**Background**

Small and mid-sized makers of car floor mats bind the mat's edge with tape. Today an operator steers each mat past a sewing machine by hand, and quality depends on that hand. These shops buy from a catalogue, have no automation staff and change mat shape several times a day. They need a free-standing automatic edge binding sewing machine: the operator lays the mat down, and the machine folds the tape round the edge and sews it on along the whole contour. We expect to build 120 a year.

**Goals**

- Bind mats up to 800 x 600 mm, 3 kg and 3 to 6 mm thick, with the trade's 22 mm tape.
- Follow outside corners down to 60 mm radius, and shallow inside bends.
- Change mat shape without a fixture or template.
- Sew round an 800 x 600 mm mat within 30 s, loading not counted.
- Stitch length adjustable from 5 to 7 mm.
- Cut the tape without the operator.
- Let the operator thread the machine and clear lint under the seam without tools.

**Constraints**

- Floor space 1.8 x 1.4 m, height 1.6 m, mass 400 kg. Two people must be able to roll it into place.
- Working surface 0.8 to 1.0 m above the floor, for a standing operator.
- Supply: 220 V single phase, 2 kW at most, and shop air at 6 bar.
- Indoor use amid lint and dust, one or two shifts a day.
- Openings at the tape cutter to ISO 13857; an emergency stop within reach of the operator.
- The maker has general machining, fabrication, printing and assembly shops. Outside suppliers offer castings, forgings, mouldings, extrusions, gears, springs, heat treatment, coatings, circuit boards and catalogue components.

The designer's answer:

**What the mat asks of the machine**

An 800 x 600 mm mat has a 2.8 m edge: 560 stitches at 5 mm, the shortest asked. Its far corner can lie 1 m from the needle. At 3 kg, its inertia about a needle at one corner is 3 x (0.8² + 0.6²)/3 = 1.0 kg m². Turning it is the hard load; dragging it takes only about 9 N at a friction of 0.3.

**1. Steer a loose mat with one wheel**

A clamp plate on a motor-driven carriage would steer precisely, but must be smaller than the mat and suit its outline, so each shape needs its own. I leave the mat loose. An edge sensor reads the contour, and a driven wheel 100 mm left of the needle runs faster or slower than the feed. The wheel's axis meets the needle, so a speed difference turns the mat about the seam. It is a 40 mm omni wheel, whose cross rollers let the mat slip sideways. A 12 mm ball in the table backs it.

**2. Share each corner between head and mat**

With a fixed head, the mat turns all 90 degrees in the corner. A corner of 60 mm radius has 94 mm of edge, sewn in about 0.56 s at 5 mm and 2,000 rpm, so the mat's far corner would move at 1.57/0.56 = 2.8 m/s. I let the head swivel about its own needle, from -5 to 85 degrees. Before a corner, head and mat turn together to 45. Round the corner the head swings back 50 degrees, and the mat turns only 40, at 1.25 m/s.

**3. Slide the head out to thread it**

The needle plate (radius 56) sits in a table notch of radius 59. That 3 mm gap shuts off the looper's cover. A tilting head would ask the operator to raise the whole head with its motor. I put the head on a 300 mm slide into an open bay, where the cover comes off with thumb screws. The slide moves only with the swivel at 0 and the start button held.

**4. Two threads, and one shaft below the seam**

A chain stitch needs no bobbin, so a cone lasts many mats. The lower shaft drives looper, thread spreader and feed, and a 1:1 toothed belt drives the needle's shaft. The needle crank has a 19 mm throw, for a 38 mm stroke. The feed crank slides across the shaft's end, for stitches of 4 to 8 mm.

**5. Fold and cut beside the needle**

A double-walled folder wraps the tape. Its throat is 7.2 mm high at the exit, for mats to 7 mm. It draws back 30 mm on a miniature rail before the blade falls. The spring blade shears against the needle plate's ground edge. Its guard leaves a 3.5 mm slot, with the blade at least 3.2 mm behind; ISO 13857 asks 2 mm for slots up to 4.

**6. What each axis needs and has**

| Axis | Needs | Has |
|---|---|---|
| Slide | under 66 kg at 1 m/s² = 66 N, plus seal drag | 1.27 N m on a 10 mm lead: 798 N, less losses: 700 N |
| Swivel | 38 kg at 0.15 m, to 90°/s in 0.1 s: 13 N m | 1.27 N m x 15, less losses: 18 N m |
| Main shaft | needle bar and clamp, 0.086 kg x 833 m/s² x 1.5 = 107 N; at most 2 N m at a 19 mm crank; piercing to be tested | 2.4 N m, 7.1 peak |
| Guide wheel | limited by grip, below | 3 N m / 0.02 m = 150 N |
| Shear | to be tested on tape | 804 mm² x 0.6 MPa = 480 N |
| Foot | to be tested on mats | 491 mm² x 0.6 MPa = 290 N |
| Folder, drawing back | to be tested with tape | 66 mm² x 0.6 MPa = 40 N |
| Guide lift | about 65 N of weight | 378 mm² x 0.6 MPa = 227 N |

The swivel's 15:1 is a 3:1 belt and a 20-tooth pinion on a fixed 100-tooth gear. A crossed-roller ring carries the head in a single bearing.

The wheel presses with 98 N of air at 2 bar and about 65 N of weight: 163 N, against the ball unit's 200 N. At a friction of 0.6 it grips with 98 N. Turning the heaviest mat against table friction, 8.8 N at a mean 0.54 m from the needle, takes about 48 N of that. The remaining 50 N at 0.1 m gives 5.0 rad/s², so the mat needs about 0.25 s to reach corner speed. This leaves out the drag of the pressed foot, which must be measured and the foot's regulator set to suit. Grip, not the motor, sets the corner's pace.

**7. Hold the wheel from behind, clear of the mat**

The mat leaves rearward onto a shelf 3 mm below the table. A beam on a rear column therefore carries the wheel, 455 mm in front of its lift rods and 330 mm to their right, so 562 mm away. The contact force alone puts up to 163 x 0.562/2 = 46 N m on each of the two bushings, and the wheel's 98 N of grip, 0.23 m below their middle, up to 11 N m more, so I use triple-length ones, good for about 98 N m static, on 20 mm rods. The lift raises the wheel 40 mm for loading.

**8. Make the needle plate flush by choice of shim**

Frame, slide, swivel and castings add up to a height scatter of perhaps 2 mm either way. Machining the welded frame would need a large mill. Two shims under the slide bed, 2 mm nominal and chosen from 0 to 4, set the height instead.

**9. Materials and processes for 120 a year**

- Cabinet: 40 x 40 x 2 steel tube with 2 mm laser-cut skins, welded and powder coated. No tooling.
- Table: 2 mm stainless steel on 18 mm plywood, smooth for the mat and stiff.
- Head frame and pedestal: sand-cast iron. A pattern pays at this volume, a die does not. The head parts across its shafts, so its three cavities draw without cores.
- Plates and brackets: mostly 6061 or S235, milled or laser-cut.
- The head's shafts and cranks, and the swivel's gears: C45, with the pinion's teeth hardened. Looper, spreader, blade and needle plate: O1 tool steel, hardened.
- Guards of the swivel's gear and belt, and of the shear: printed PETG.

**10. Buy what moves by catalogue**

Four servo drives and motors, rails, ball screw, crossed-roller ring, bearings, belts, cylinders, valves, sensors, controller, safety relay and castors. At 330 kg each castor bears about 83 kg on average, and is rated for 250.

**11. Thirteen leads across two moving joints**

An energy chain of 75 mm bend radius follows the slide, and a conduit follows the swivel. Both are clamped at each end. Two stop buttons, on the pendant and under the table's front edge, lie in series in both channels of the safety relay. Either has the controller brake, and 0.2 s later removes torque from all drives. Without power, the valves raise foot, blade and wheel. The needle bar clears the lifted foot by 1 mm, so the shaft can be turned by hand.

**Order of assembly**

1. Weld and coat the cabinet; fit castors; set rivet nuts.
2. Build slide and swivel on the bed; lower it onto its shims.
3. Build and time the head on the bench and bolt it on; dowels put its needle over the swivel's centre. Fit tape rod and lower thread stand in the bay.
4. Fit table, its stop button and shelf; check the needle plate, and change shims if needed.
5. Add column, beam, lift and guide wheel.
6. Add mast with upper thread stand and tape reel, pendant, electrical plate, cables and hoses.
7. Hang door and panels; test earth, leaks and both stops.

**Service**

Looper and feed lie behind the bed cover, reached with the slide out. Two oilers feed wicks to the plain pins and needle bar. Slots tension the swivel and guide belts; an idler tensions the head's.

**Check against the brief**

- Mat size and mass: to be tested round a full contour.
- Mat thickness: the throat takes 6 mm; a tight fold on 3 mm mats is to be tested.
- Corners of 60 mm: to be tested. Inside bends are the weak side: the head gains only about 30 degrees on the mat. The tightest bend this allows isn't shown; it must be worked out before release, then sewn.
- No fixtures: met.
- 30 s: 560 stitches at 2,000 rpm take 16.8 s; with 4.4 s of swivelling and about 2 s of mat acceleration that makes 23 s, without the foot's drag; to be tested.
- Stitch length: met, 4 to 8 mm.
- Tape cutting: built in, force to be tested. There is no thread trimmer, so the operator snips the thread chain.
- Threading and lint: met for reach and cover, through a 303 mm gap; blowing the looper thread through its bent tube is to be tested.
- Space: met, about 1,700 x 1,262 x 1,372 mm with the air hose, the slide out and the door shut.
- Mass: about 330 kg, to be weighed; rolling by two people is to be tested.
- Working height: met, 900 mm.
- Supply: met at rated load; short peaks are to be measured. While sewing, motors of 750, 400 and 200 W and 120 W at 24 V make 1,470 W, or about 1,730 W with losses, of 2,000 W allowed. The cylinders work at the shop's 6 bar or less.
- Cutter openings: met. The slot over the needle plate is 3.5 mm, and the one between the guard's top and the head's arm at most about 3 mm, with the blade 10 mm below it. A guard 6 mm lower would leave about 9 mm there; a slot that wide asks 80 mm, and the whole guard is only about 61 mm high.
- Emergency stop: met, with two buttons. The pendant's is about 0.5 m from an operator who stands in front of the needle, but over 1 m from the table's left end. The second therefore hangs under the middle of the table's front edge, 946/2 = 473 mm from that end and clear of the cabinet door's swing. It ends flush with the edge, so that a hip doesn't press it.
- One or two shifts amid lint: life to be tested.

design.py (build123d, millimetres) builds the pieces and their assembly, and ends with product, the parts list, where each made piece names the folder of its shop programs. Its other words: bodies: what moves as one, the first standing still; joins: how the copies of a body hold; joints: a tree, each at 0 in the pose drawn; loops: pins that close a linkage; couples: gears, screws, belts and cables; followers: pushed along until they touch; springs: their two ends; cables: drawn only; order: each copy with the way it comes from, and how far; show: about six seconds of the product at work; bends: pressed aside as the other moves; carries: the load of its use; yearly: how many are made in a year; spec: the ratings, loads, sizes and flows of such a product; drives: what moves each axis; tools: tool points with their payload; unit: two parts of one bought reducer or screw. Part 1 of 7:

FILE: design.py
"""Automatic edge binding sewing machine for car floor mats.

A chain-stitch head swivels about its needle and slides along the bay; a driven wheel in front of the beam steers the mat.
The pieces of each unit are drawn about that unit's datum: the cabinet's front right corner on the floor, the needle's
point on the table top, the guide wheel's axis, the middle of the pendant's face.
"""

import math
from contextlib import contextmanager

from build123d import *


# ---------------------------------------------------------------- sizes

CLEAR = {3: 3.4, 4: 4.5, 5: 5.5, 6: 6.6, 8: 9, 10: 11}  # ISO 273 medium
COUNTERBORE = {3: 6.5, 4: 8, 5: 10, 6: 11, 8: 15}
PITCH = {2.5: 0.45, 3: 0.5, 4: 0.7, 5: 0.8, 6: 1, 8: 1.25, 10: 1.5, 12: 1.75}
LEAD_IN = 0.5
RUN = 0.04  # play of a running fit, off the shaft
PRESS = 0.04  # grip of a bush in its bore
SEAT = 0.02  # grip of a bore on a dowel
DOWEL_PLAY, DOWEL_FLOAT = 0.02, 1  # room for a dowel in the plate that comes off it: across, and either way along a slot
RACE = 0.01  # grip of a bore on a ball bearing
FLAT = 0.5  # depth of a set screw's flat
TAKE_UP = 2  # half the length of the slots in which the swivel's belt is tensioned
ROLLER_D, ROLLER_W = 26, 16
RIVET_NUTS = {4: (6, 3, 10), 5: (7, 4, 12), 6: (9, 4, 13)}  # hole, plain length, whole length
RIVET_HOLE = {d: sizes[0] for d, sizes in RIVET_NUTS.items()}


def grid(us, vs):
    return [(u, v) for u in us for v in vs]


def about(centre, du, dv):
    return grid((centre[0] - du, centre[0] + du), (centre[1] - dv, centre[1] + dv))


def polar(radius, angle, centre=(0, 0)):
    return (centre[0] + radius * math.cos(math.radians(angle)), centre[1] + radius * math.sin(math.radians(angle)))


def ring(diameter, count, start=0, centre=(0, 0)):
    return [polar(diameter / 2, start + 360 * k / count, centre) for k in range(count)]


def rect(u0, u1, v0, v1, r=0):
    return [(u0, v0, r), (u1, v0, r), (u1, v1, r), (u0, v1, r)]


def square(centre, side, r=0):
    return rect(centre[0] - side / 2, centre[0] + side / 2, centre[1] - side / 2, centre[1] + side / 2, r)


O = (0, 0)

# Cabinet
LENGTH, DEPTH, SKIN = 1520, 780, 2
CASTOR_H, CASTOR_STEM, PAD_T = 67, 14, 15
BASE_Z = CASTOR_H + PAD_T + SKIN
DECK_Z, TOP_Z, TABLE_Z = 605, 858, 900
BAY_X, BOX_Y = -830, 485  # where the bay begins; front of the raised rear section
TUBE, TUBE_WALL = 40, 2  # welded frame
HALF = TUBE / 2
LEFT_X, MID_X, RIGHT_X = -LENGTH + SKIN + HALF, -845, -SKIN - HALF
FRONT_Y, REAR_Y, BOX_RAIL_Y, MOUNT_Y = SKIN + HALF, DEPTH - SKIN - HALF, BOX_Y + SKIN + HALF, 420
SILL_Z, UNDER_DECK, LINTEL_Z = BASE_Z + TUBE, DECK_Z - SKIN, TOP_Z - TUBE
WALL_X = MID_X + HALF
CASTORS = grid((-LENGTH + 68, -68), (30, DEPTH - 30))
DOOR_X, DOOR_GAP, DOOR_DEEP = (-1472, -915), 2.5, 26
DOOR_Z = (SILL_Z + 2, LINTEL_Z - 2)
DOOR_PIVOT = (DOOR_X[0] + 17, 15)
LATCH = (-970, 467)
PANEL_H, PANEL_Z, PANEL_R = 382, 339, 45
FRONT_PANEL_W, FRONT_PANEL_X, END_PANEL_W = 658, -433, 624
CHEEK_R, CHEEK_CENTRE = 225, (-372, 815)
AIR_OUTLET = (-803, 152)
WELL = (-780, -146, 62, 160)
POST_AT, POST_D = (-81, 112), 30
COLLAR_HOLES = ring(72, 4, 20, POST_AT)
DECK_PORT, WELL_PORT = (-477, 454), (WELL[0] + 260, sum(WELL[2:]) / 2)
FAN_AT, ISOLATOR_AT, MAINS_AT, AIR_INLET_AT = (600, 260), (150, 730), (700, 170), (230, 300)  # left wall
AIR_BULKHEAD, AIR_SWITCH_PORT = (AIR_INLET_AT[0] - 110, AIR_INLET_AT[1]), (AIR_INLET_AT[0], AIR_INLET_AT[1] + 90)
AIR_FILTER_SCREWS = [(AIR_INLET_AT[0] + dy, AIR_INLET_AT[1] + 32) for dy in (-17, 17)]
SOCKET_AT = (-100, 655)
CABINET_STUD, DOOR_STUD, REAR_STUD, TABLE_STUD = (100, 620), (14, 690), (-700, 800), (-700, 872)  # earth studs

# Table and shelf
TABLE_FRONT, TABLE_REAR, TABLE_MID, TABLE_W, TABLE_FLARE, TABLE_R = -382, 880, -845, 946, 4.5, 60
CORE_T, RIB_H = 18, 20
NEEDLE_AT, NOTCH_R, NOTCH_X = (-450, 205), 59, -526
RIB_XS, RIB_Y, RIB_SCREW_YS = (-1270, -955, -640), (-350, 850), (-320, -60, 820)
SHELF, SHELF_T, SHELF_SKIRT = (NOTCH_X + 1, 25, 455, 850), 4, (13, 468, 793, 850)
SHELF_Z, SHELF_RAMP = TABLE_Z - 3, (-410, 30, 20)  # the mat runs out over it, up a ramp: right end, length, angle
SHELF_UNDER = SHELF_Z - SHELF_T
COLUMN_BOLT_XS, COLUMN_BOLT_YS, SHELF_BEARER_X = (-270, -145, -62), (565, 760), -481
HOOP_FEET, HOOP_D, HOOP_H, SPOOL_PIN_AT = [(-221, 540), (-321, 540)], 5, 60, (-210, 560)
SHELF_PORT, RISER_PORT, SENSOR_PORT = (-205, 665), (-205, 605), (-24, 700)
STOP_BOX_W, STOP_BOX_D, STOP_BOX_AT, STOP_BOX_Y = 68, 53, (TABLE_MID, 824), -303  # the second stop button, flush with the table's front edge; y of its box's back
STOP_BRACKET_T, STOP_BRACKET_SCREWS = 3, [(TABLE_MID + dx, STOP_BOX_Y + 20) for dx in (-24, 24)]
STOP_BOX_SCREWS, STOP_PORT = [(-20, 0), (20, 0)], (-900, 100)

# Column and beam
COLUMN_X, COLUMN_Y, COLUMN_T, FOOT_T, CAP_T = (-300, -47), (582, 745), 4, 6, 20
BEAM_X, BEAM_Y, BEAM_Z, COVER_T = (-1187, -45), (580, 763), (1092, 1230), 1.5
BEAM_NOSE, BEAM_TAIL = (97, 32), (74, 45)  # run of each chamfer, height of the upright below it
SPINE_X, SPINE_T, SPINE_FLOOR_T = (-1080, -125), 4, 8
SPINE_BOLTS = grid((-265, -85), (615, 715))
COVER_SCREWS = [(-1008, 1168), (-624, 1168), (-200, 1205)]
HATCH = (-970, -732, 1103, 1181)
HATCH_SCREWS = grid((HATCH[0] + 9, HATCH[1] - 9), (HATCH[2] + 9, HATCH[3] - 9))
REGULATOR_AT = (-1042, 1097)
REGULATOR_SCREWS = [(REGULATOR_AT[0] + dx, REGULATOR_AT[1] + 20) for dx in (-28, 28)]
LIFT_AT, LIFT_SPAN, LIFT_STROKE, LIFT_PLATE_T, LIFT_ROD_D = (-880, 660), 52, 40, 10, 20
LIFT_RODS = [(LIFT_AT[0] + dx, LIFT_AT[1]) for dx in (-LIFT_SPAN, LIFT_SPAN)]
LIFT_BOLTS = grid((-962, -792), (603, 740))
LIFT_PORT = (-880, 610)
THREAD_EYE_AT, THREAD_ARM_SCREWS = (-161, 1122), [(-222, 466), (-204, 466)]
BEAM_SEAMS, SEAM_GAP, BEAM_EARTH = (-208, -133), 1, (-105, 665)
MAST_AT, MAST_HOLDER_Z = (-481, 565), (1098, 1134)  # the mast hangs on the beam, clear of the mat
MAST_HOLDER_SCREWS = grid((MAST_AT[0] - 16, MAST_AT[0] + 16), (MAST_HOLDER_Z[0] + 10, MAST_HOLDER_Z[1] - 8))
MAST_SET_SCREWS = [(MAST_AT[0], z) for z in (MAST_HOLDER_Z[0] + 8, MAST_HOLDER_Z[1] - 8)]

# Slide
SLIDE_TRAVEL = 300
BED_X, BED_Y, BED_T = (-805, -52), (183, 422), 12
BED_Z = DECK_Z - BED_T
BED_SHIM_W, BED_SHIM_T = 20, 2
BED_RAIL_Z = BED_Z - BED_SHIM_T
BED_BOLT_XS, BED_BOLT_YS = (-740, -350, -220, -95), (218, 412)
RAIL_YS, RAIL_X, RAIL_L, RAIL_PITCH = (198, 392), -755, 700, 60  # HGR20
RAIL_HOLES = [20 + RAIL_PITCH * k for k in range(12)]
RAIL_HOLE_D, RAIL_COUNTERBORE = 6, 9.5  # as an HGR20 is sold, for M5
BLOCKS = [(-570, RAIL_YS[0]), (-490, RAIL_YS[0]), (-640, RAIL_YS[1]), (-555, RAIL_YS[1])]
BLOCK_HOLES = [p for block in BLOCKS for p in about(block, 18, 16)]  # HGH20CA
CARRIAGE_Z, CARRIAGE_T, CARRIAGE_LEFT = DECK_Z + 30, 15, -680
SCREW_AT, SCREW_LEAD = (343, 624), 10  # ball screw 16 x 10
THRUST_X, END_BLOCK_X, BRACKET_T, MOTOR_PLATE_T = (-747, -720), (BED_X[1], -14), 15, 12
THRUST_BOLTS = [(sum(THRUST_X) / 2, SCREW_AT[0] + dy) for dy in (-28, 28)]
NUT_HOLES = [polar(19, a, SCREW_AT) for a in (-45, 0, 45, 135, 180, 225)]  # DIN 69051
BRACKET_BOLTS = [(SCREW_AT[0] + dy, CARRIAGE_Z + CARRIAGE_T / 2) for dy in (-32, 32)]
MOTOR_PLATE_BOLTS = [(SCREW_AT[0] + dy, BED_Z + BED_T / 2) for dy in (-42, 42)]
END_BLOCK_BOLTS = [(END_BLOCK_X[0] - 12, SCREW_AT[0] + dy) for dy in (-22, 22)]
TRAY, TRAY_T, TRAY_H, TRAY_SCREW, TRAY_PORT = (-700, -55, 226, 302), 1.5, 20, (-85, 264), (254, 12)
DOG_X, DOG_BOLTS = -630, [(-630, 250), (-630, 280)]
SWITCHES = [(DOG_X, 245), (DOG_X + SLIDE_TRAVEL, 245)]
SWITCH_SCREWS = [(x + dx, y) for x, y in SWITCHES for dx in (-19, 19)]
STOPS, BUFFER_L, BUFFER_GIVE = [(DOG_X - 36.5, 278), (DOG_X + SLIDE_TRAVEL + 36.5, 278)], 10, 1.5  # the hard stops are 2 past the travel
STOP_SCREWS = [(x, y + dy) for x, y in STOPS for dy in (-11, 11)]

# Swivel; from here on, sizes are from the needle's point on the table top
SWIVEL_RANGE, SWIVEL_LEAD = (-5, 85), 45  # the table's front wing ends the range; the lead is wound on before an outside corner
MODULE, GEAR_TEETH, PINION_TEETH, BACKLASH = 1.5, 100, 20, 0.08
GEAR_Z = CARRIAGE_Z + CARRIAGE_T - TABLE_Z
GEAR_T, RING_SEAT = 18, 3
RING_D, RING_BORE, RING_T = 95, 35, 15  # crossed-roller ring RU66
RING_Z = GEAR_Z + GEAR_T - RING_SEAT
RING_OUTER_HOLES, RING_INNER_HOLES, GEAR_BOLTS = ring(83, 8, 22.5), ring(45, 8), ring(124, 6, 10)
STOP_RADIUS, STOP_ANGLE, STOP_OFFSET = 62, 60, 8.9  # the pins meet 1.5 degrees past the range
GEAR_STOPS = [polar(STOP_RADIUS, STOP_ANGLE + a) for a in (SWIVEL_RANGE[0] - STOP_OFFSET, SWIVEL_RANGE[1] + STOP_OFFSET)]
HOME_SWITCH_AT = GEAR_STOPS[1]  # it stands over that pin with the swivel at 0
PLATE_Z = (-210, -195)
PLATE_SLOT_FLOOR = PLATE_Z[1] - 10
PINION_ANGLE = 219.6
PINION_AT = polar(MODULE * (GEAR_TEETH + PINION_TEETH) / 2, PINION_ANGLE)
HOUSING_BOLTS = ring(48, 3, PINION_ANGLE, PINION_AT)
BELT_ANGLE = 160
SWIVEL_MOTOR_AT = polar(105.5, BELT_ANGLE, PINION_AT)  # belt 3M-360
GUARD_T, NIP_GUARD_H = 3, 27
GEAR_GUARD_SCREWS = [polar(72, a) for a in (80, 170, 270)]
NIP_GUARD_SCREWS = [polar(55, BELT_ANGLE + a, PINION_AT) for a in (-46, 46)]
BRIDGE_TOP = PLATE_Z[1] + 34
BRIDGE_BOLTS, BRIDGE_FOOT = about(SWIVEL_MOTOR_AT, 16, 44), 10
PEDESTAL, PEDESTAL_TOP, PEDESTAL_DRAFT = (-135, -15, 45, 135), -112, 2
RATING_PLATE, RATING_PLATE_Z = (60, 15, 1), -144
PEDESTAL_BOLTS = grid((PEDESTAL[0] + 22, PEDESTAL[1] - 22), (PEDESTAL[2] + 21, PEDESTAL[3] - 21))
HEAD_BOLTS, HEAD_DOWELS, PEDESTAL_DOWELS = [(36, -30), (36, 70)], [(36, 46), (28, -41)], [(-125, 114), (-25, 66)]
MANIFOLD_BOLTS, MANIFOLD_PORTS = [(-90, 78), (-60, 102)], [(x, y) for y in (67, 90, 113) for x in (-57, -93)]
HEAD_EARTH = (-92, 127)

# The head's leads run through an energy chain to the carriage, and on through a conduit to the head
LOOM = {"sewing power": 7, "sewing encoder": 5, "edge sensor": 3, "swivel power": 6, "shear reeds": 3, "swivel encoder": 5, "folder reeds": 3, "valves": 6, "foot reeds": 3, "air": 6, "home switch": 3, "thread sensor": 4, "earth": 3.5}
LOOM_HOLES = dict(zip(LOOM, [O] + ring(21, len(LOOM) - 1)))
LOOM_AT, LOOM_X, LOOM_Y, LOOM_T, LOOM_D = (164, -62), -31, 140, 3, 32
CONDUIT_BOW = [((-344, 74, -203), -78, 26), ((-305, 16, -139), -19, 49), ((-167, 100, -57), 43, 2)]  # place, bearing and climb, with the swivel at 0
CHAIN_Y, CHAIN_Z, CHAIN_R, CHAIN_FOOT_X, CHAIN_TURN_X = 444, DECK_Z + 27, 75, -532, -725  # these from the cabinet's corner; the chain is fixed at mid travel
CHAIN_POST_X, CHAIN_POST_Y, CONDUIT_AT = (-690, -630), 383, (-796, 683)
CHAIN_TOP = CHAIN_Z + 2 * CHAIN_R
CHAIN_FOOT_SCREWS, CHAIN_POST_SCREWS = [(CHAIN_FOOT_X + 14, CHAIN_Y + dy) for dy in (-10, 10)], [(x, CHAIN_POST_Y + 15) for x in (-672, -640)]

# Sewing head
HEAD_BOTTOM, HEAD_LEFT, HEAD_RIGHT, HEAD_FRONT, PARTING, DRAFT = -100, -15, 100, -36, 50, 1.5
HEAD_TOP = 180
BED_TOP, BED_LEFT, ARM_BOTTOM, BED_FLOOR, FACE_FLOOR, PILLAR_FLOOR = -4, -22, 66, 22, 31, 57
UPPER, LOWER, IDLER_AT, IDLER_TRAVEL = (0, 143), (45, -61.7), (-5, 30), (-4, 10)  # for belt 5M-570
SHAFT_D, BAR_D, BUSH_D, CRANK_R, LINK_L = 12, 8, 14, 19, 38
CRANK_PIN, CRANK_X = (UPPER[0], UPPER[1] + CRANK_R), (15, 27)
WRIST = (0, CRANK_PIN[1] - LINK_L)
BAR_Z, NEEDLE_TIP, NEEDLE_D, NEEDLE_GRIP = (62, 232), 17, 1.8, 7.5  # at its lowest the bar is 1 above the lifted foot
NEEDLE_SCREW_Z, NEEDLE_EYE_Z, TAKE_UP_EYE_Z, BAR_EYE = BAR_Z[0] + 4, NEEDLE_TIP + 6.5, BAR_Z[1] - 4, (-2.5, BAR_Z[0] + 1.5)

# Feed; its crank slides across the shaft's tongue, for stitches of 4 to 8, and is drawn at 8
FEED_THROWS, FEED_LEAD, TONGUE_W, TONGUE_X = (1.25, 2.5), 32, 8, (-6, -3)
FEED_X, FEED_BEARING_X, FEED_TOP = (-15, -9), (-15.5, -8.5), -10
FEED_CENTRE, FEED_PIN = polar(FEED_THROWS[1], 90 - FEED_LEAD, LOWER), (-24, LOWER[1])
FEED_LINK_L, FEED_LINK_LEAN, FEED_PIVOT_L = 18, 24, 30
FEED_PIVOT = polar(FEED_LINK_L, 90 + FEED_LINK_LEAN, FEED_PIN)
TEETH_X, TEETH_Y, TOOTH_PITCH, TOOTH_H, CREST = (FEED_X[0], -4.5, 4), (-8, 12, 22), 2.5, 1, 1.1  # beside the needle, and behind it
FEED_DOG_SCREWS = [(sum(FEED_X) / 2, y) for y in (-18, -12)]

# Looper and spreader
LOOPER_THROW, LOOPER_LAG, LOOPER_PIVOT, LOOPER_ARM, LOOPER_LEAN = 5, 2, (0, -52), 12, 25
LOOPER_R, LOOPER_ARC, LOOPER_T, LOOPER_GAP, POINT_ANGLE = 44, (110, 56), 2, 0.15, 14
LOOPER_X = NEEDLE_D / 2 + LOOPER_GAP
LOOPER_EYES, LOOPER_SCREWS = [polar(LOOPER_R - 0.5, LOOPER_ARC[0] - 3.7), polar(LOOPER_R - 0.8, LOOPER_ARC[1] + 2)], [(-4, 15), (4, 15)]
PIVOT_BOSS, LOOPER_PIVOT_L, SHIM_T = 17, 15, 0.2
ROCKER_X, ROD_X, ROD_BEARING_X, CAM_X = (LOOPER_X + LOOPER_T, PIVOT_BOSS - SHIM_T), (15.5, 21.5), (14.5, 21.5), (6, 13)
LOOPER_PIN = polar(LOOPER_ARM, -90 + LOOPER_LEAN, LOOPER_PIVOT)
LOOPER_PHASE = math.degrees(math.atan2(LOWER[1] - LOOPER_PIN[1], LOWER[0] - LOOPER_PIN[0])) + LOOPER_LAG
LOOPER_CENTRE = polar(LOOPER_THROW, LOOPER_PHASE, LOWER)
CAM_THROW, CAM_PHASE, CAM_D, FOLLOWER_D = 1.4, 325, 37, 5
CAM_CENTRE = polar(CAM_THROW, CAM_PHASE, LOWER)
SPREADER_PIVOT, SPREADER_TURN, SPREADER_Z, SPREADER_SCREW_RS = (-3, 45), 4.5, (-7, -6), (9, 15)
FOLLOWER_AT = (12, CAM_CENTRE[0] - (CAM_D + FOLLOWER_D) / 2)
SPREADER_SCREWS = [polar(r, SPREADER_TURN - 90, SPREADER_PIVOT) for r in SPREADER_SCREW_RS]
SPREADER_BRACKET_Z, SPREADER_BRACKET_SCREWS, LEVER_TOP, LEVER_PLAY = (-33, -25), [(35, -29), (59, -29)], -9, 0.15
SPRING_AT, SPRING_X, SPRING_D, SPRING_WIRE, SPRING_COILS, SPRING_FREE = (57.5, -13), (7, 27), 6, 0.7, 10, 26
SPREADER_MOUTH = [(2.6, -10), (4.6, -3.2, 0.6), (2, -1.8, 0.2)]  # front horn, notch and rear horn; it passes in front of the needle
NEEDLE_GUARD_AT, NEEDLE_GUARD_X = (0, -18), NEEDLE_D / 2 + 0.05  # its top is 0.6 under the eye of the needle at its lowest
TAKE_UP_AT, TAKE_UP_X, TAKE_UP_D = (-33, -27), (-7, BED_FLOOR + 8), 4
TUBE_GUIDE_SCREW, TUBE_ENTRY, THREAD_TUBE_D, THREAD_TUBE_R = (56, 22), (-6, -42), 4, 10
THREAD_TUBE = [(TUBE_GUIDE_SCREW[0], y, z) for y, z in ((44, HEAD_TOP + 12), (44, 140), (75, -10), (92, TUBE_ENTRY[1]))] + [(TUBE_ENTRY[0], y, TUBE_ENTRY[1]) for y in (92, 73)]
TOP_OILER, BED_OILER, OILER_D, WICK_Z = (-5, 16), (32, 68), 8, -20

# Drive, covers and fittings
PULLEY_X, END_PLATE_T, FACE_PLATE_T, TOP_COVER_T, ADAPTER_T = 58, 10, 6, 6, 23
END_X, FACE_X = HEAD_RIGHT + END_PLATE_T, HEAD_LEFT - FACE_PLATE_T
MOTOR_X, COUPLING_X, COUPLING_BORE = END_X + ADAPTER_T, (78, 112), 48
END_SCREWS, END_DOWELS = [(-29, -92), (-26, 171), (26, 171), (-27, 70)], [(-10, -94), (-30, 110)]
*MOTOR_BOLTS, TIE_BOLT = ring(90, 4, 45, LOWER)  # the last goes through the end plate into the frame
FACE_SCREWS = grid((-26, 26), (76, 173))
BED_SCREWS = [(76, -10), (-43, -70)]
TOP_SCREWS = grid((34, 70), (-14, 14))
THREAD_GUIDES = {FACE_SCREWS[0]: -70, FACE_SCREWS[1]: 120}  # the screws that hold them, and the way they point
FRONT_GUIDE_SCREWS, GUIDE_REACH = [(56, -23), (34, -23)], 22  # their eyes stand out over the head's front: down to the tension, and up from it
PLATE_R, PLATE_SCREWS = 56, [(-12, -44), (26.5, 42)]
GUIDE_PIN_AT, TOP_TENSION_AT, THREAD_SENSOR_AT = (13, 8), (48, -4), (88, 4)
FRONT_TENSION_AT, EDGE_SENSOR_SCREWS, THREAD_BAR_SCREWS = (41, 86), [(-4, 166), (22, 166)], [(66, 70), (66, 150)]
FOOT_AT, FOOT_LIFT, FOOT_GAP, FOOT_CYLINDER_D = (-51, 28), 18, 2, 48
SOLE_X, SOLE_STEP, SOLE_WELL, TOE_Y, TOE_H, TOE_ANGLE = (-16, 8), (-4.3, 1), (BAR_D + 2, 2), -14, 4, 35
CLAMP_Z = (110, 130)
CLAMP_MOUNT_SCREWS = grid((-9, 10), (CLAMP_Z[0] + 5, CLAMP_Z[1] - 5))  # from inside the face plate; they bear the mat's drag on the foot
CLAMP_SCREWS = CLAMP_MOUNT_SCREWS[:2]

# Folder for tape 22 wide and mats to 7 thick; other sizes take another folder
TAPE_W, SEAM_MARGIN, FOLDER_PLAY = 22, 2.5, 1  # the tape's edges leave the folder that far past the needle; two nuts set it over by the play
THROAT, THROAT_FLOOR, FOLDER_T, FOLDER_RIM, TAPE_SLOT, SHELL_T = (19, 7.2), -0.2, 0.6, 1.5, 0.8, 1.3
TAPE_LEG = (TAPE_W - THROAT[1] - 2 * FOLDER_T - TAPE_SLOT) / 2
FOLDER_X, FOLDER_Y = (-SEAM_MARGIN - 0.3 - FOLDER_RIM, TAPE_LEG - SEAM_MARGIN - TAPE_SLOT / 2 - FOLDER_T), (-49, -24)
FOLDER_NOSE, FOLDER_TOP, CLIP_SCREW, CLIP_T = -53, 23, (10.7, -48), 0.3
FOLDER_STROKE, FOLDER_AT, FOLDER_CYLINDER_X, FOLDER_SCREWS = 30, (-44, 35), (55, 110), [(63, 46), (95, 46)]
FOLDER_RAIL_X, FOLDER_RAIL_Z, FOLDER_RUNNER_X, FOLDER_RUNNER_Y = (52, 116), 14, 68.5, HEAD_FRONT - 10  # MGN9C
FOLDER_RAIL_SCREWS, FOLDER_RUNNER_SCREWS = [(56 + 20 * k, FOLDER_RAIL_Z) for k in range(3)], about((FOLDER_RUNNER_X, FOLDER_RAIL_Z), 5, 7.5)
FOLDER_ARM_X, FOLDER_ARM_T, FOLDER_BLOCK_SCREWS, ROD_THREAD_X = (14, 20), 6, [(-41, 7), (-41, 18)], (8, 24.5)
RAMP_H, RAMP_ANGLE = 2, 30
TAPE_PIN_AT, TAPE_GUIDE_AT = (172, -17), (174, -66)

# Shear
SHEAR_RODS, SHEAR_CYLINDER_AT, SHEAR_STROKE, SHEAR_ROD_D = [(39, -9), (39, 17)], (174, -30), 25, 12
BALL_BUSH_D, BALL_BUSH_L, BALL_BUSHES = 21, 30, 3  # LM12UU
SHEAR_EDGE, BLADE_SET, BLADE_T, BLADE_Y, HORN_W, BLADE_Z, BLADE_RAKE, BLADE_BEVEL = 16, 0.25, 0.8, (-16, 8), 4, 15, 13, 30
BLADE_X, HOLDER_Z = SHEAR_EDGE - BLADE_SET, (38, 54)
BLADE_SCREWS, HOLDER_SET_SCREWS = [(-12, 50), (4, 50)], [(y, 42) for _, y in SHEAR_RODS]
SHEAR_GUARD_Z, SHEAR_GUARD_SCREWS, SHEAR_GUARD_LEAD = (3.5, 64), [(37, 20), (37, 48)], (4, 5.5)  # slots under 4, below it and above it, with the blade 2 behind them, to ISO 13857
SHEAR_BRACKET_Z, SHEAR_BRACKET_SCREWS = (-17, -5), [(-21, -30), (-21, -46)]
CROSSBAR_Z, ROD_SOCKET, JOINT_L = (-142, -118), 18, 34
CROSSBAR_L = math.dist(SHEAR_RODS[0], SHEAR_CYLINDER_AT)
CROSSBAR_ANGLE = math.degrees(math.atan2(SHEAR_CYLINDER_AT[1] - SHEAR_RODS[0][1], SHEAR_CYLINDER_AT[0] - SHEAR_RODS[0][0]))
GUSSET_SCREWS = [(u, sum(CROSSBAR_Z) / 2) for u in (64, 104)]

# Guide unit, from the wheel's axis in the middle of the frame
GUIDE_AT, GUIDE_IN, GUIDE_OUT, GUIDE_TOP = (NEEDLE_AT[0] - 150, NEEDLE_AT[1], 922), 18, 30, 125  # the wheel's axis meets the needle
GUIDE_Y, GUIDE_MOTOR, GUIDE_TAKE_UP = (-32, 56), (0, 60), 1  # belt 3M-204
WHEEL_D, WHEEL_X, GUIDE_PULLEY_X = 40, (42, 58), 13
GUIDE_FLATS = [GUIDE_PULLEY_X - 22, WHEEL_X[0] - 4]
ARM_Z = (1003, 1023)
ARM_SCREWS = [(y, sum(ARM_Z) / 2 - GUIDE_AT[2]) for y in (36, 48)]
GUIDE_CAP_SCREWS, BELT_GUARD_SCREWS = grid((-24, 24), (-18, 42)), [(0, -12), (0, 4)]
GEARBOX_SCREWS = ring(52, 4, 45, GUIDE_MOTOR)
MAT_BALL_D, MAT_BALL_AT, MAT_BALL_TOP, ROLLER_BLOCK_T = 12, (GUIDE_AT[0] + sum(WHEEL_X) / 2, GUIDE_AT[1]), TABLE_Z + 0.5, 8  # under the wheel
MAT_BALL_SCREWS = [(MAT_BALL_AT[0] - 20, MAT_BALL_AT[1] + dy) for dy in (-32, 32)]
SHOE_SCREWS, VALVE_SCREWS, GUIDE_EARTH = [(-23, -8), (23, -8)], [(-15, 104), (20, 104)], (46, 66)

# Pendant, from the middle of its face
PENDANT_W, PENDANT_H, PENDANT_D, PENDANT_T, PENDANT_BACK_T = 280, 240, 60, 1.5, 6
PENDANT_TURN, PENDANT_TILT = -26, 56
SCREEN_W, SCREEN_H, SCREEN_V, SCREEN_CUTOUT = 226, 160, 34, (192, 138)
SCREEN_SCREWS = about(O, 105, 60)
BUTTONS, BUTTON_HOLE = [(-102, -78), (0, -78), (102, -78)], 22.5  # IEC 60947-5-1
PENDANT_STUDS = about(O, 128, 108)
POST_ENTRY, POST_RISE, POST_BEND_R, POST_REACH, POST_FLANGE_T = (26, -90), 318, 60, 78, 5
POST_FLANGE_HOLES = [(POST_ENTRY[0] + du, POST_ENTRY[1]) for du in (-32, 32)]
POST_PLATE_T, COLLAR_H = 6, 48

# Thread stands and tape rod
MAST_Z, MAST_D, CONE_H, DISH_D = (985, 1372), 16, 112, 120
REEL_AT, REEL_PLATE_D, ROLL_D = (-330, 470, 1000), 200, 180
UPPER_CONE, LOWER_CONE = (-494, 490, 1030), (-150, 415, 809)
STAND_SCREWS = grid((-192, -143), (680, 770))
TAPE_ROD, TAPE_ROD_X, TAPE_ROD_D = (462, 640), (-440, -13), 16
HOLDER_XS = (TAPE_ROD_X[0] + 1, TAPE_ROD_X[1] - 1)
HOLDER_SCREWS = [(-35, 0), (-47, 0)]
HOLDER_NUTS = [(x + side * dx, TAPE_ROD[0]) for x, side in zip(HOLDER_XS, (-1, 1)) for dx, _ in HOLDER_SCREWS]
HOOK_AT, HOOK_T = (-649, 780), 3
HOOK_SCREWS = [(0, -34), (0, -16)]

# Electrical plate
BACKPLATE, BACKPLATE_T = (-1455, -935, 155, 790), 6
BACKPLATE_Y = MOUNT_Y - HALF - BACKPLATE_T
UPRIGHT_XS, BACKPLATE_SCREW_ZS = (-1440, -950), (170, 470, 770)
DRIVES = [(-1380 + 75 * k, 680) for k in range(4)]
DRIVE_SCREWS = [(x, z + dz) for x, z in DRIVES for dz in (-84, 84)]
DIN_X, DIN_ZS, DUCT_ZS = (-1410, -1100), (455, 250), (555, 352)
DIN_SCREW_XS = (DIN_X[0] + 10, DIN_X[1] - 10)
FILTER_AT, BOARD_AT, BOARD_SIZE = (-1030, 250), (-1030, 455), (90, 70)
FILTER_SCREWS = [(FILTER_AT[0], FILTER_AT[1] + dz) for dz in (-56, 56)]
BOARD_HOLES = about(O, BOARD_SIZE[0] / 2 - 5, BOARD_SIZE[1] / 2 - 5)
BOARD_PLUS, BOARD_POLE = (-20, 26), 5.08  # the supply terminal's plus; its minus is one pole to the left
BOARD_STANDOFFS = [(BOARD_AT[0] + u, BOARD_AT[1] + v) for u, v in BOARD_HOLES]
EARTH_STUD = (-1030, 760)
DIN_UNITS = {  # x, rail, width, height, depth, depth of the shoulders
    "Controller": (-1314, 0, 180, 100, 75, 20),
    "Safety relay": (-1197, 0, 45, 99, 110, 30),
    "Power supply": (-1148, 0, 40, 125, 113, 8),
    "Breaker": (-1365, 1, 36, 82, 70, 24),
    "Contactor": (-1305, 1, 45, 77, 86, 22),
    "Terminals": (-1227, 1, 88, 50, 42, 10),
    "Earth terminals": (-1147, 1, 55, 50, 42, 10),
}
EARTHED = ["guide", "head", "beam", "power supply", "cabinet"]  # the lower clamps of the earth terminals, one lead to each
INPUTS = ["near limit", "far limit", "home switch", "edge sensor", "thread sensor", "mat sensor", "touch panel", "start", "selector", "programming", "air pressure", "shear reeds", "lift reeds", "folder reeds", "foot reeds"]  # the controller's lower sockets, one lead to each


# ---------------------------------------------------------------- features
# Each works along an axis "x", "y" or "z" between two levels; its sketch is in the other two coordinates.

CUT = Mode.SUBTRACT
AXES = {"x": Vector(1, 0, 0), "y": Vector(0, 1, 0), "z": Vector(0, 0, 1)}


def plane(axis, level):
    return {"x": Plane.YZ.offset(level), "y": Plane.XZ.offset(-level), "z": Plane.XY.offset(level)}[axis]


def point(axis, level, at):
    return {"x": (level, at[0], at[1]), "y": (at[0], level, at[1]), "z": (at[0], at[1], level)}[axis]


def outline(corners):
    """A face through corners (u, v) or (u, v, radius)."""
    with BuildSketch() as sketch:
        Polygon(*[c[:2] for c in corners], align=None)
        for c in corners:
            if len(c) > 2 and c[2]:
                fillet(sketch.vertices().sort_by_distance((c[0], c[1], 0))[0], c[2])
    return sketch.sketch


def hull(*circles):
    """The face that a taut band round circles (centre, radius) encloses; they are given anticlockwise, and one that presses on its back has a negative radius."""
    touches = []
    for (a, ra), (b, rb) in zip(circles, circles[1:] + circles[:1]):
        touches.append(math.degrees(math.atan2(b[1] - a[1], b[0] - a[0]) - math.acos((ra - rb) / math.dist(a, b))))
    with BuildSketch() as sketch:
        with BuildLine():
            for k, (centre, r) in enumerate(circles):
                arrive, leave = touches[k - 1], touches[k]
                following, radius = circles[(k + 1) % len(circles)]
                CenterArc(centre, abs(r), arrive + 180 * (r < 0), (leave - arrive) % 360 - 360 * (r < 0))
                Line(polar(r, leave, centre), polar(radius, leave, following))
        make_face()
    return sketch.sketch


def slot(centre, width, play, angle=0):
    """A slot in which a pin of that width can go play to either side."""
    return hull((polar(-play, angle, centre), width / 2), (polar(play, angle, centre), width / 2))


def slab(axis, shape, start, end, mode=Mode.ADD, draft=0):
    """Extrudes a face, or a list of corners."""
    face = outline(shape) if isinstance(shape, list) else shape
    with BuildSketch(plane(axis, start)) as sketch:
        add(face)
    way = AXES[axis] * math.copysign(1, end - start)
    faces = [f if f.normal_at().dot(way) > 0 else -f for f in sketch.sketch.faces()]
    extrude(faces, abs(end - start), taper=draft, mode=mode)


def block(x0, x1, y0, y1, z0, z1, mode=Mode.ADD):
    with Locations(((x0 + x1) / 2, (y0 + y1) / 2, (z0 + z1) / 2)):
        Box(abs(x1 - x0), abs(y1 - y0), abs(z1 - z0), mode=mode)


def rounds(axis, centres, d, start, end, mode=Mode.ADD):
    with BuildSketch(plane(axis, start)) as sketch:
        with Locations(*centres):
            Circle(d / 2)
    extrude(sketch.sketch, abs(end - start), dir=AXES[axis] * math.copysign(1, end - start), mode=mode)


def holes(axis, centres, d, start, end):
    rounds(axis, centres, d, start, end, CUT)


def cones(axis, centres, d, face, depth):
    """90 degree countersinks, d across at the face; depth has the sign of the way in."""
    way = AXES[axis] * math.copysign(1, depth)
    with Locations(*[Plane(point(axis, face, c), z_dir=way) for c in centres]):
        Cone(d / 2, d / 2 - abs(depth), abs(depth), align=(Align.CENTER, Align.CENTER, Align.MIN), mode=CUT)


def seats(axis, centres, d, face, floor):
    """Bores with a lead-in at their mouth."""
    holes(axis, centres, d, face, floor)
    cones(axis, centres, d + 2 * LEAD_IN, face, math.copysign(LEAD_IN, floor - face))


def tapped(axis, centres, d, face, end):
    """Blind threads, drilled three pitches deeper."""
    holes(axis, centres, d, face, end)
    holes(axis, centres, tap_drill(d), face, end + math.copysign(3 * PITCH[d], end - face))


def pointed(axis, at, d, face, floor):
    """A blind hole that ends in the drill's point."""
    turned([(0, face), (d, face), (d, floor), (0, floor + math.copysign(0.3 * d, floor - face))], axis, at, CUT)


def tap_drill(d):
    return {8: 6.8, 12: 10.2}.get(d, d - PITCH[d])


def counterbored(axis, centres, d, face, back, depth=None):
    holes(axis, centres, CLEAR[d], face, back)
    holes(axis, centres, COUNTERBORE[d], face, face + math.copysign(depth or d + 0.5, back - face))


def countersunk(axis, centres, d, face, back):
    """For ISO 10642 heads."""
    holes(axis, centres, CLEAR[d], face, back)
    cones(axis, centres, 2.25 * d, face, math.copysign((2.25 * d - CLEAR[d]) / 2, back - face))


def dowel_slot(pair, d):
    """The slot for the first of two dowels; it points at the second."""
    (u0, v0), (u1, v1) = pair
    return slot(pair[0], d + DOWEL_PLAY, DOWEL_FLOAT, math.degrees(math.atan2(v1 - v0, u1 - u0)))


def dowelled(axis, pair, d, face, back, floor=None):
    """For two dowels ISO 2338 m6: a round hole that places the plate, and a slot that keeps it from turning, whatever their distance."""
    holes(axis, pair[1:], d + DOWEL_PLAY, face, back)
    slab(axis, dowel_slot(pair, d), face, back if floor is None else floor, CUT)


def turned(profile, axis="z", at=O, mode=Mode.ADD):
    """Revolves corners (diameter, level) or (diameter, level, chamfer) about the axis."""
    across = AXES["y" if axis == "x" else "x"]
    with BuildSketch(Plane(point(axis, 0, at), x_dir=across, z_dir=across.cross(AXES[axis]))) as sketch:
        Polygon(*[(c[0] / 2, c[1]) for c in profile], align=None)
        for c in profile:
            if len(c) > 2:
                chamfer(sketch.vertices().sort_by_distance((c[0] / 2, c[1], 0))[0], c[2])
    revolve(sketch.sketch, Axis(point(axis, 0, at), AXES[axis]), mode=mode)


def sleeve(bore, d, start, end, edge=0.3):
    """The profile of a plain bush or pin."""
    inside = (edge,) if bore else ()
    return [(bore, start, *inside), (d, start, edge), (d, end, edge), (bore, end, *inside)]


def folded(path, t):
    """The section of a sheet t thick to the left of a path of (u, v) and, at the bends, (u, v, inside radius)."""
    points = [Vector(*p[:2]) for p in path]
    ways = [(b - a).normalized() for a, b in zip(points, points[1:])]
    lefts = [Vector(-w.Y, w.X) for w in ways]
    near, far = [path[0]], [tuple(points[0] + lefts[0] * t)[:2]]
    for k in range(1, len(path) - 1):
        mitre = (lefts[k - 1] + lefts[k]) * (t / (1 + lefts[k - 1].dot(lefts[k])))
        r, turns_left = path[k][2], ways[k - 1].cross(ways[k]).Z > 0
        near.append((*path[k][:2], r + t * turns_left))
        far.append((*tuple(points[k] + mitre)[:2], r + t * (not turns_left)))
    return outline(near + [path[-1], tuple(points[-1] + lefts[-1] * t)[:2]] + far[::-1])


def bent_rod(points, d, radius, wall=None):
    """Rod or tube through points, bent to that radius at its corners."""
    with BuildPart() as part:
        with BuildLine() as path:
            FilletPolyline(*points, radius=radius)
        with BuildSketch(Plane(points[0], z_dir=Vector(points[1]) - Vector(points[0]))):
            Circle(d / 2)
            if wall:
                Circle(d / 2 - wall, mode=CUT)
        sweep(path=path.line)
    return part.part


def pan(u0, u1, v0, v1, t, height):
    """A sheet on z = 0 with four flanges bent up at a radius of t; the corners close to 0.5."""
    e = 2 * t
    slab("y", folded([(u0, height), (u0, 0, t), (u1, 0, t), (u1, height)], t), v0 + e + 1, v1 - e - 1)
    slab("x", folded([(v0, height), (v0, 0, t), (v1, 0, t), (v1, height)], t), u0 + e + 1, u1 - e - 1)
    for u in (u0, u1 - t):
        block(u, u + t, v0 + 0.5, v1 - 0.5, e + 1, height)
    for v in (v0, v1 - t):
        block(u0 + t + 0.5, u1 - t - 0.5, v, v + t, e + 1, height)


def involute_wheel(teeth):
    """The outline of a spur gear with a tooth on +x."""
    pitch = MODULE * teeth / 2
    base, tip, root = pitch * math.cos(math.radians(20)), pitch + MODULE, pitch - 1.25 * MODULE
    involute = lambda r: math.sqrt(max((r / base) ** 2 - 1, 0)) - math.acos(min(base / r, 1))
    half = lambda r: math.degrees((math.pi * MODULE / 2 - BACKLASH) / (2 * pitch) + involute(pitch) - involute(r))
    low = max(base, root + 0.3 * MODULE)
    flank = [(r, half(r)) for r in (low, (low + tip) / 2, tip)]
    foot = half(low) + math.degrees(0.25 * MODULE / root)
    step, edges = 360 / teeth, []
    for a in (step * k for k in range(teeth)):
        for side in (-1, 1):
            edges.append(Edge.make_three_point_arc(*[polar(r, a + side * h) for r, h in flank]))
            edges.append(Edge.make_line(polar(low, a + side * half(low)), polar(root, a + side * foot)))
        edges.append(Edge.make_line(polar(tip, a - half(tip)), polar(tip, a + half(tip))))
        edges.append(Edge.make_line(polar(root, a + foot), polar(root, a + step - foot)))
    return Face(Wire(edges))


# ---------------------------------------------------------------- cabinet

TUBE_R = 4
CROSS_L, BAY_L, DOOR_L = REAR_Y - FRONT_Y - TUBE, RIGHT_X - MID_X - TUBE, MID_X - LEFT_X - TUBE


def frame_tube(length, nuts=(), d=6, side=1, offset=0):
    """Square tube along z with a vent, and holes for rivet nuts in its +y or -y wall."""
    with BuildPart() as part:
        slab("z", square(O, TUBE, TUBE_R), 0, length)
        slab("z", square(O, TUBE - 2 * TUBE_WALL, TUBE_R - TUBE_WALL), 0, length, CUT)
        holes("x", [(0, 70)], 4.2, 0, HALF)
        if nuts:
            holes("y", [(offset, z) for z in nuts], RIVET_HOLE[d], 0, side * HALF)
    return part.part


def make_long_rail():
    return frame_tube(LENGTH - 2 * SKIN)


def make_sill_rail():
    return frame_tube(LENGTH - 2 * SKIN, [DOOR_PIVOT[0] - LEFT_X + HALF], offset=DOOR_PIVOT[1] - FRONT_Y)


def make_lintel_rail():
    return frame_tube(DOOR_L, [DOOR_PIVOT[0] - LEFT_X - HALF], side=-1, offset=DOOR_PIVOT[1] - FRONT_Y)


def make_cross_rail():
    return frame_tube(CROSS_L)


def make_bay_rail():
    return frame_tube(BAY_L)

def make_bed_rail():
    return frame_tube(BAY_L, [x - WALL_X for x in BED_BOLT_XS])


def make_door_rail():
    return frame_tube(DOOR_L)


def make_end_rail():
    return frame_tube(REAR_Y - BOX_RAIL_Y - TUBE)


def make_tall_post():
    return frame_tube(TOP_Z - SILL_Z)


def make_short_post():
    return frame_tube(UNDER_DECK - SILL_Z)


def make_stub_post():
    return frame_tube(TOP_Z - DECK_Z)


def make_upright():
    return frame_tube(LINTEL_Z - SILL_Z, [z - SILL_Z for z in BACKPLATE_SCREW_ZS], 5, -1)


def make_table_rib():
    with BuildPart() as part:
        slab("y", rect(-HALF, HALF, 0, RIB_H, 3), *RIB_Y)
        slab("y", rect(-HALF + 2, HALF - 2, 2, RIB_H - 2, 1), *RIB_Y, CUT)
        holes("z", [(0, y) for y in RIB_SCREW_YS], CLEAR[4], 0, RIB_H)
        holes("z", [(0, y) for y in RIB_SCREW_YS], 10, 0, 3)
    return part.part


def bearer(d, depth):
    height = SHELF_UNDER - TOP_Z
    with BuildPart() as part:
        block(-HALF, HALF, BOX_Y + SKIN, DEPTH - SKIN, 0, height)
        tapped("z", [(0, y) for y in COLUMN_BOLT_YS], d, height, height - depth)
    return part.part


def make_bearer():
    return bearer(8, 20)


def make_shelf_bearer():
    return bearer(5, 14)


def make_castor_pad():
    with BuildPart() as part:
        slab("z", rect(-40, 40, -26, 26, 8), 0, PAD_T)
        holes("z", [O], 12, 0, PAD_T)
    return part.part


def panel_outline(width, grow=0):
    return rect(-width / 2 - grow, width / 2 + grow, -PANEL_H / 2 - grow, PANEL_H / 2 + grow, PANEL_R + grow)


def panel_screws(width):
    return about(O, round(0.28 * width), PANEL_H / 2 - 10) + about(O, width / 2 - 10, 88)


def shifted(corners, du, dv):
    return [(c[0] + du, c[1] + dv, *c[2:]) for c in corners]


def access_panel(width):
    with BuildPart() as part:
        slab("z", panel_outline(width), 0, SKIN)
        holes("z", panel_screws(width), CLEAR[6], 0, SKIN)
    return part.part


def panel_frame(width):
    with BuildPart() as part:
        slab("z", panel_outline(width, 16), -3, 0)
        slab("z", panel_outline(width, -22), -3, 0, CUT)
        holes("z", panel_screws(width), RIVET_HOLE[6], -3, 0)
    return part.part


def make_front_panel():
    return access_panel(FRONT_PANEL_W)


def make_end_panel():
    return access_panel(END_PANEL_W)


def make_front_panel_frame():
    return panel_frame(FRONT_PANEL_W)


def make_end_panel_frame():
    return panel_frame(END_PANEL_W)


def make_front_skin():
    with BuildPart() as part:
        slab("y", [(-LENGTH, BASE_Z), (0, BASE_Z), (0, DECK_Z), (BAY_X, DECK_Z), (BAY_X, TOP_Z), (-LENGTH, TOP_Z)], 0, SKIN)
        slab("y", rect(*DOOR_X, DOOR_Z[0] - DOOR_GAP, DOOR_Z[1] + DOOR_GAP, 1), 0, SKIN, CUT)
        slab("y", shifted(panel_outline(FRONT_PANEL_W, 1.5), FRONT_PANEL_X, PANEL_Z), 0, SKIN, CUT)
        holes("y", [AIR_OUTLET], 14.5, 0, SKIN)
    return part.part


def make_cheek():
    with BuildPart() as part:
        slab("y", rect(BAY_X + 1.5, CHEEK_CENTRE[0] - 90, DECK_Z + 1, TOP_Z + SKIN), 0, SKIN)
        holes("y", [CHEEK_CENTRE], 2 * CHEEK_R, 0, SKIN)
        holes("y", shifted(HOOK_SCREWS, *HOOK_AT), RIVET_HOLE[4], 0, SKIN)
    return part.part


def make_right_skin():
    with BuildPart() as part:
        slab("x", rect(SKIN, DEPTH - SKIN, BASE_Z, UNDER_DECK), -SKIN, 0)
        slab("x", shifted(panel_outline(END_PANEL_W, 1.5), DEPTH / 2, PANEL_Z), -SKIN, 0, CUT)
    return part.part


def make_left_skin():
    x = (-LENGTH, -LENGTH + SKIN)
    with BuildPart() as part:
        slab("x", rect(SKIN, DEPTH - SKIN, BASE_Z, TOP_Z), *x)
        for k in range(-4, 5):
            reach = round(math.sqrt(58**2 - (11 * k) ** 2))
            slab("x", shifted(rect(-reach, reach, -3, 3, 2), FAN_AT[0], FAN_AT[1] + 11 * k), *x, CUT)
        holes("x", about(FAN_AT, 52.5, 52.5), CLEAR[4], *x)
        holes("x", [ISOLATOR_AT], BUTTON_HOLE, *x)
        holes("x", [MAINS_AT], 16.5, *x)
        holes("x", [CABINET_STUD], 4, *x)
        holes("x", AIR_FILTER_SCREWS, CLEAR[5], *x)
        holes("x", [AIR_BULKHEAD], 14.5, *x)
        holes("x", [AIR_SWITCH_PORT], 7, *x)
    return part.part


def make_rear_skin():
    with BuildPart() as part:
        slab("y", rect(-LENGTH, 0, BASE_Z, TOP_Z), DEPTH - SKIN, DEPTH)
        for x, z in grid((-1330, -1180, -1030), range(690, 780, 16)):
            slab("y", rect(x - 60, x + 60, z - 3, z + 3, 2), DEPTH - SKIN, DEPTH, CUT)
        holes("y", [REAR_STUD], 4, DEPTH - SKIN, DEPTH)
    return part.part


def make_floor():
    with BuildPart() as part:
        slab("z", rect(-LENGTH + 1, -1, 1, DEPTH - 1), BASE_Z - SKIN, BASE_Z)
    return part.part


def make_deck():
    left, right = WALL_X, BED_X[1] + 0.5
    with BuildPart() as part:
        slab("z", [(left, SKIN), (0, SKIN), (0, DEPTH - SKIN), (left, DEPTH - SKIN), (left, BED_Y[1] + 1), (right, BED_Y[1] + 1), (right, BED_Y[0] - 1), (left, BED_Y[0] - 1)], UNDER_DECK, DECK_Z)
        slab("z", rect(*WELL, 3), UNDER_DECK, DECK_Z, CUT)
        holes("z", [POST_AT], 22, UNDER_DECK, DECK_Z)
        holes("z", COLLAR_HOLES, CLEAR[6], UNDER_DECK, DECK_Z)
        holes("z", [DECK_PORT, RISER_PORT], 36, UNDER_DECK, DECK_Z)
        holes("z", [(-186, 48)], 9, UNDER_DECK, DECK_Z)
        holes("z", HOLDER_NUTS + CHAIN_FOOT_SCREWS, RIVET_HOLE[4], UNDER_DECK, DECK_Z)
    return part.part


def make_trough():
    with BuildPart() as part:
        pan(WELL[0] - SKIN, WELL[1] + SKIN, WELL[2] - SKIN, WELL[3] + SKIN, SKIN, 45)
        holes("z", [WELL_PORT], 20, 0, SKIN)
    return part.part


def make_post_backing():
    with BuildPart() as part:
        slab("z", rect(POST_AT[0] - 46, POST_AT[0] + 39, POST_AT[1] - 46, POST_AT[1] + 46, 3), UNDER_DECK - 10, UNDER_DECK)
        holes("z", [POST_AT], 22, UNDER_DECK - 10, UNDER_DECK)
        holes("z", COLLAR_HOLES, 6, UNDER_DECK - 10, UNDER_DECK)
    return part.part


def make_bay_wall():
    with BuildPart() as part:
        slab("z", folded([(WALL_X, BOX_Y), (0, BOX_Y, SKIN), (0, DEPTH - SKIN)], SKIN), DECK_Z, TOP_Z)
        holes("y", STAND_SCREWS, RIVET_HOLE[4], BOX_Y, BOX_Y + SKIN)
        holes("y", [SOCKET_AT], BUTTON_HOLE, BOX_Y, BOX_Y + SKIN)
    return part.part


def make_partition():
    y0, y1 = SCREW_AT[0] - 54, SCREW_AT[0] + 54
    with BuildPart() as part:
        slab("x", [(SKIN, DECK_Z), (y0, DECK_Z), (y0, 690, 10), (y1, 690, 10), (y1, DECK_Z), (BOX_Y, DECK_Z), (BOX_Y, TOP_Z), (SKIN, TOP_Z)], WALL_X, WALL_X + SKIN)
    return part.part


def make_top_skin():
    right = SHELF_BEARER_X - HALF - 4
    with BuildPart() as part:
        slab("z", [(-LENGTH, 0), (BAY_X, 0), (BAY_X, BOX_Y), (right, BOX_Y), (right, DEPTH), (-LENGTH, DEPTH)], TOP_Z, TOP_Z + SKIN)
        holes("z", [STOP_PORT], 7, TOP_Z, TOP_Z + SKIN)
    return part.part


DOOR_W, DOOR_H = DOOR_X[1] - DOOR_X[0] - 2 * DOOR_GAP, DOOR_Z[1] - DOOR_Z[0]


def make_door():
    """Lies on its face; x runs from the hinge side, y down from the top."""
    with BuildPart() as part:
        pan(0, DOOR_W, 0, DOOR_H, SKIN, DOOR_DEEP)
        u, v = LATCH[0] - DOOR_X[0] - DOOR_GAP, DOOR_Z[1] - LATCH[1]
        slab("z", rect(u - 12, u + 12, v - 40, v + 40, 2), 0, SKIN, CUT)
        holes("y", [(DOOR_PIVOT[0] - DOOR_X[0] - DOOR_GAP, DOOR_PIVOT[1])], 8.3, 0, DOOR_H)
        holes("x", [(DOOR_Z[1] - DOOR_STUD[1], DOOR_STUD[0])], 4, 0, SKIN)
    return part.part


def make_door_pivot():
    with BuildPart() as part:
        turned([(0, -11), (6, -11, 0.8), (6, 0), (8, 0), (8, 6), (13, 6), (13, 11.5, 0.5), (0, 11.5)])
        slab("z", hexagon(4), 11.5, 8, CUT)
    return part.part


def make_door_washer():
    with BuildPart() as part:
        turned(sleeve(8.4, 16, 0, 2))
    return part.part


def make_latch_body():
    with BuildPart() as part:
        slab("y", rect(-16, 16, -45, 45, 3), -3, 0)
        slab("y", rect(-11.9, 11.9, -39.9, 39.9, 2), 0, 28)
        slab("y", rect(-9, 9, -16, 34, 2), -3, -1.5, CUT)
        rounds("y", [(0, -28)], 14, -4.5, -3)
        holes("y", [(0, 20)], 8.1, 10, 28)
    return part.part


def make_latch_spindle():
    with BuildPart() as part:
        rounds("y", [(0, 20)], 8, 10, 28.5)
        slab("y", square((0, 20), 5.6), 28.5, 31.3)
        holes("y", [(0, 20)], 4, 31.3, 21)
    return part.part


def make_latch_tongue():
    with BuildPart() as part:
        slab("y", hull(((0, 20), 10), ((62, 20), 8)), 28.5, 31.5)
        slab("y", square((0, 20), 5.9), 28.5, 31.5, CUT)
    return part.part


def make_door_block():  # keeper and stop
    with BuildPart() as part:
        slab("z", rect(0, 36, 0, 25.5, 1), 0, 10)
    return part.part


def make_castor_frame():
    with BuildPart() as part:
        turned([(0, 58), (52, 58), (52, CASTOR_H, 2), (12, CASTOR_H), (12, CASTOR_H + CASTOR_STEM, 1), (0, CASTOR_H + CASTOR_STEM)])
        slab("y", [(-32, 16, 12), (14, 14, 10), (52, 6, 10), (56, 40, 14), (30, 62), (-32, 62, 4)], -21, 21)
        slab("y", rect(-26, 6, 36, 57, 4), -21, 21, CUT)
        holes("y", [(42, 30)], 66, -14, 14)
        rounds("y", [(42, 30)], 10, -21, 21)
        rounds("z", [(-10, 0)], 12, 30, 60)
    return part.part


def make_castor_wheel():
    with BuildPart() as part:
        turned(sleeve(10.1, 60, -13.5, 13.5, 3), "y", (42, 30))
    return part.part


def make_castor_dial():
    with BuildPart() as part:
        slab("y", rect(-24, 4, 38, 55, 3), -20, 20)
        holes("z", [(-10, 0)], 12, 30, 60)
    return part.part


# ---------------------------------------------------------------- table and shelf

TABLE_UNDER = TABLE_Z - SKIN
CORE_UNDER = TABLE_UNDER - CORE_T
MAT_BALL_Z = MAT_BALL_TOP - MAT_BALL_D / 2 - CORE_UNDER
NOTCH_Y = NEEDLE_AT[1] - NOTCH_R


def table_edge(side, y, inset=0):
    """The point at y on the left (-1) or right (1) edge."""
    return (TABLE_MID + side * (TABLE_W / 2 + (y - TABLE_FRONT) * math.tan(math.radians(TABLE_FLARE)) - inset), y)


def table_corners(inset):
    r, front, rear = TABLE_R - inset, TABLE_FRONT + inset, TABLE_REAR - inset
    return [(*table_edge(-1, rear, inset), r), (*table_edge(-1, front, inset), r), (*table_edge(1, front, inset), r)]


def make_table_top():
    x = NEEDLE_AT[0] - NOTCH_R
    with BuildPart() as part:
        slab("z", table_corners(0) + [(*table_edge(1, NOTCH_Y), 4), (x, NOTCH_Y, NOTCH_R), (x, NEEDLE_AT[1] + 8), (NOTCH_X, NEEDLE_AT[1] + 35), (NOTCH_X, TABLE_REAR, 4)], TABLE_UNDER, TABLE_Z)
        holes("z", [MAT_BALL_AT], MAT_BALL_D + 2, TABLE_UNDER, TABLE_Z)
    return part.part


def make_table_skirt():
    bends = [(x, y, r - SKIN) for x, y, r in table_corners(0)]
    with BuildPart() as part:
        slab("z", folded([(NOTCH_X - 4, TABLE_REAR), *bends, table_edge(1, NOTCH_Y - 14)], SKIN), TOP_Z + SKIN, TABLE_UNDER)
        holes("y", [TABLE_STUD], 4, TABLE_REAR - SKIN, TABLE_REAR)
    return part.part


def make_table_core():
    inset, z = 15, (CORE_UNDER, TABLE_UNDER)
    relief = shifted([(-100, -140, 60), (-100, 60, 40), (-140, 110, 40), (-140, 200, 25), (NOTCH_X - NEEDLE_AT[0] - 8, 200, 10)], *NEEDLE_AT)
    with BuildPart() as part:
        slab("z", table_corners(inset) + [(*table_edge(1, relief[0][1], inset), 10), *relief, (NOTCH_X - 8, TABLE_REAR - inset, 10)], *z)
        slab("z", rect(MAT_BALL_AT[0] - 12, NOTCH_X, MAT_BALL_AT[1] - 12, MAT_BALL_AT[1] + 12, 8), *z, CUT)
        holes("z", grid(RIB_XS, RIB_SCREW_YS) + MAT_BALL_SCREWS + STOP_BRACKET_SCREWS, 3, z[0], z[0] + 15)
    return part.part


def make_roller_block():
    """Its heel bears up on the table's core."""
    (x, y), (front, rear), z = MAT_BALL_AT, MAT_BALL_SCREWS, (CORE_UNDER - ROLLER_BLOCK_T, CORE_UNDER)
    with BuildPart() as part:
        slab("z", hull((MAT_BALL_AT, 10), (rear, 8), ((x - 45, y), 8), (front, 8)), *z)
        holes("z", [MAT_BALL_AT], 8, *z)
        holes("z", MAT_BALL_SCREWS, CLEAR[4], *z)
    return part.part


def make_mat_ball():
    with BuildPart() as part:
        with Locations((0, 0, MAT_BALL_Z)):
            Sphere(MAT_BALL_D / 2)
    return part.part


def make_ball_housing():
    with BuildPart() as part:
        turned([(0, -ROLLER_BLOCK_T), (8, -ROLLER_BLOCK_T, 0.8), (8, 0), (19, 0), (19, MAT_BALL_Z + 3, 2), (0, MAT_BALL_Z + 3)])
        with Locations((0, 0, MAT_BALL_Z)):
            Sphere(MAT_BALL_D / 2 + RUN, mode=CUT)
    return part.part


def make_stop_bracket():
    (x, z), y, t = STOP_BOX_AT, STOP_BOX_Y, STOP_BRACKET_T
    with BuildPart() as part:
        slab("x", folded([(y + 45, CORE_UNDER), (y, CORE_UNDER, t), (y, z - 20)], t), x - STOP_BOX_W / 2, x + STOP_BOX_W / 2)
        holes("z", STOP_BRACKET_SCREWS, CLEAR[4], CORE_UNDER, CORE_UNDER - t)
        holes("y", shifted(STOP_BOX_SCREWS, x, z), CLEAR[4], y, y + t)
    return part.part


def make_stop_box():
    """Its back lies on z = 0."""
    with BuildPart() as part:
        slab("z", square(O, STOP_BOX_W, 6), 0, STOP_BOX_D)
        holes("z", STOP_BOX_SCREWS, 4, 0, 8)
    return part.part


def make_stop_box_button():
    with BuildPart() as part:
        turned([(0, 0), (30, 0), (30, 6), (42, 8), (42, 24, 3), (0, 24)])
    return part.part
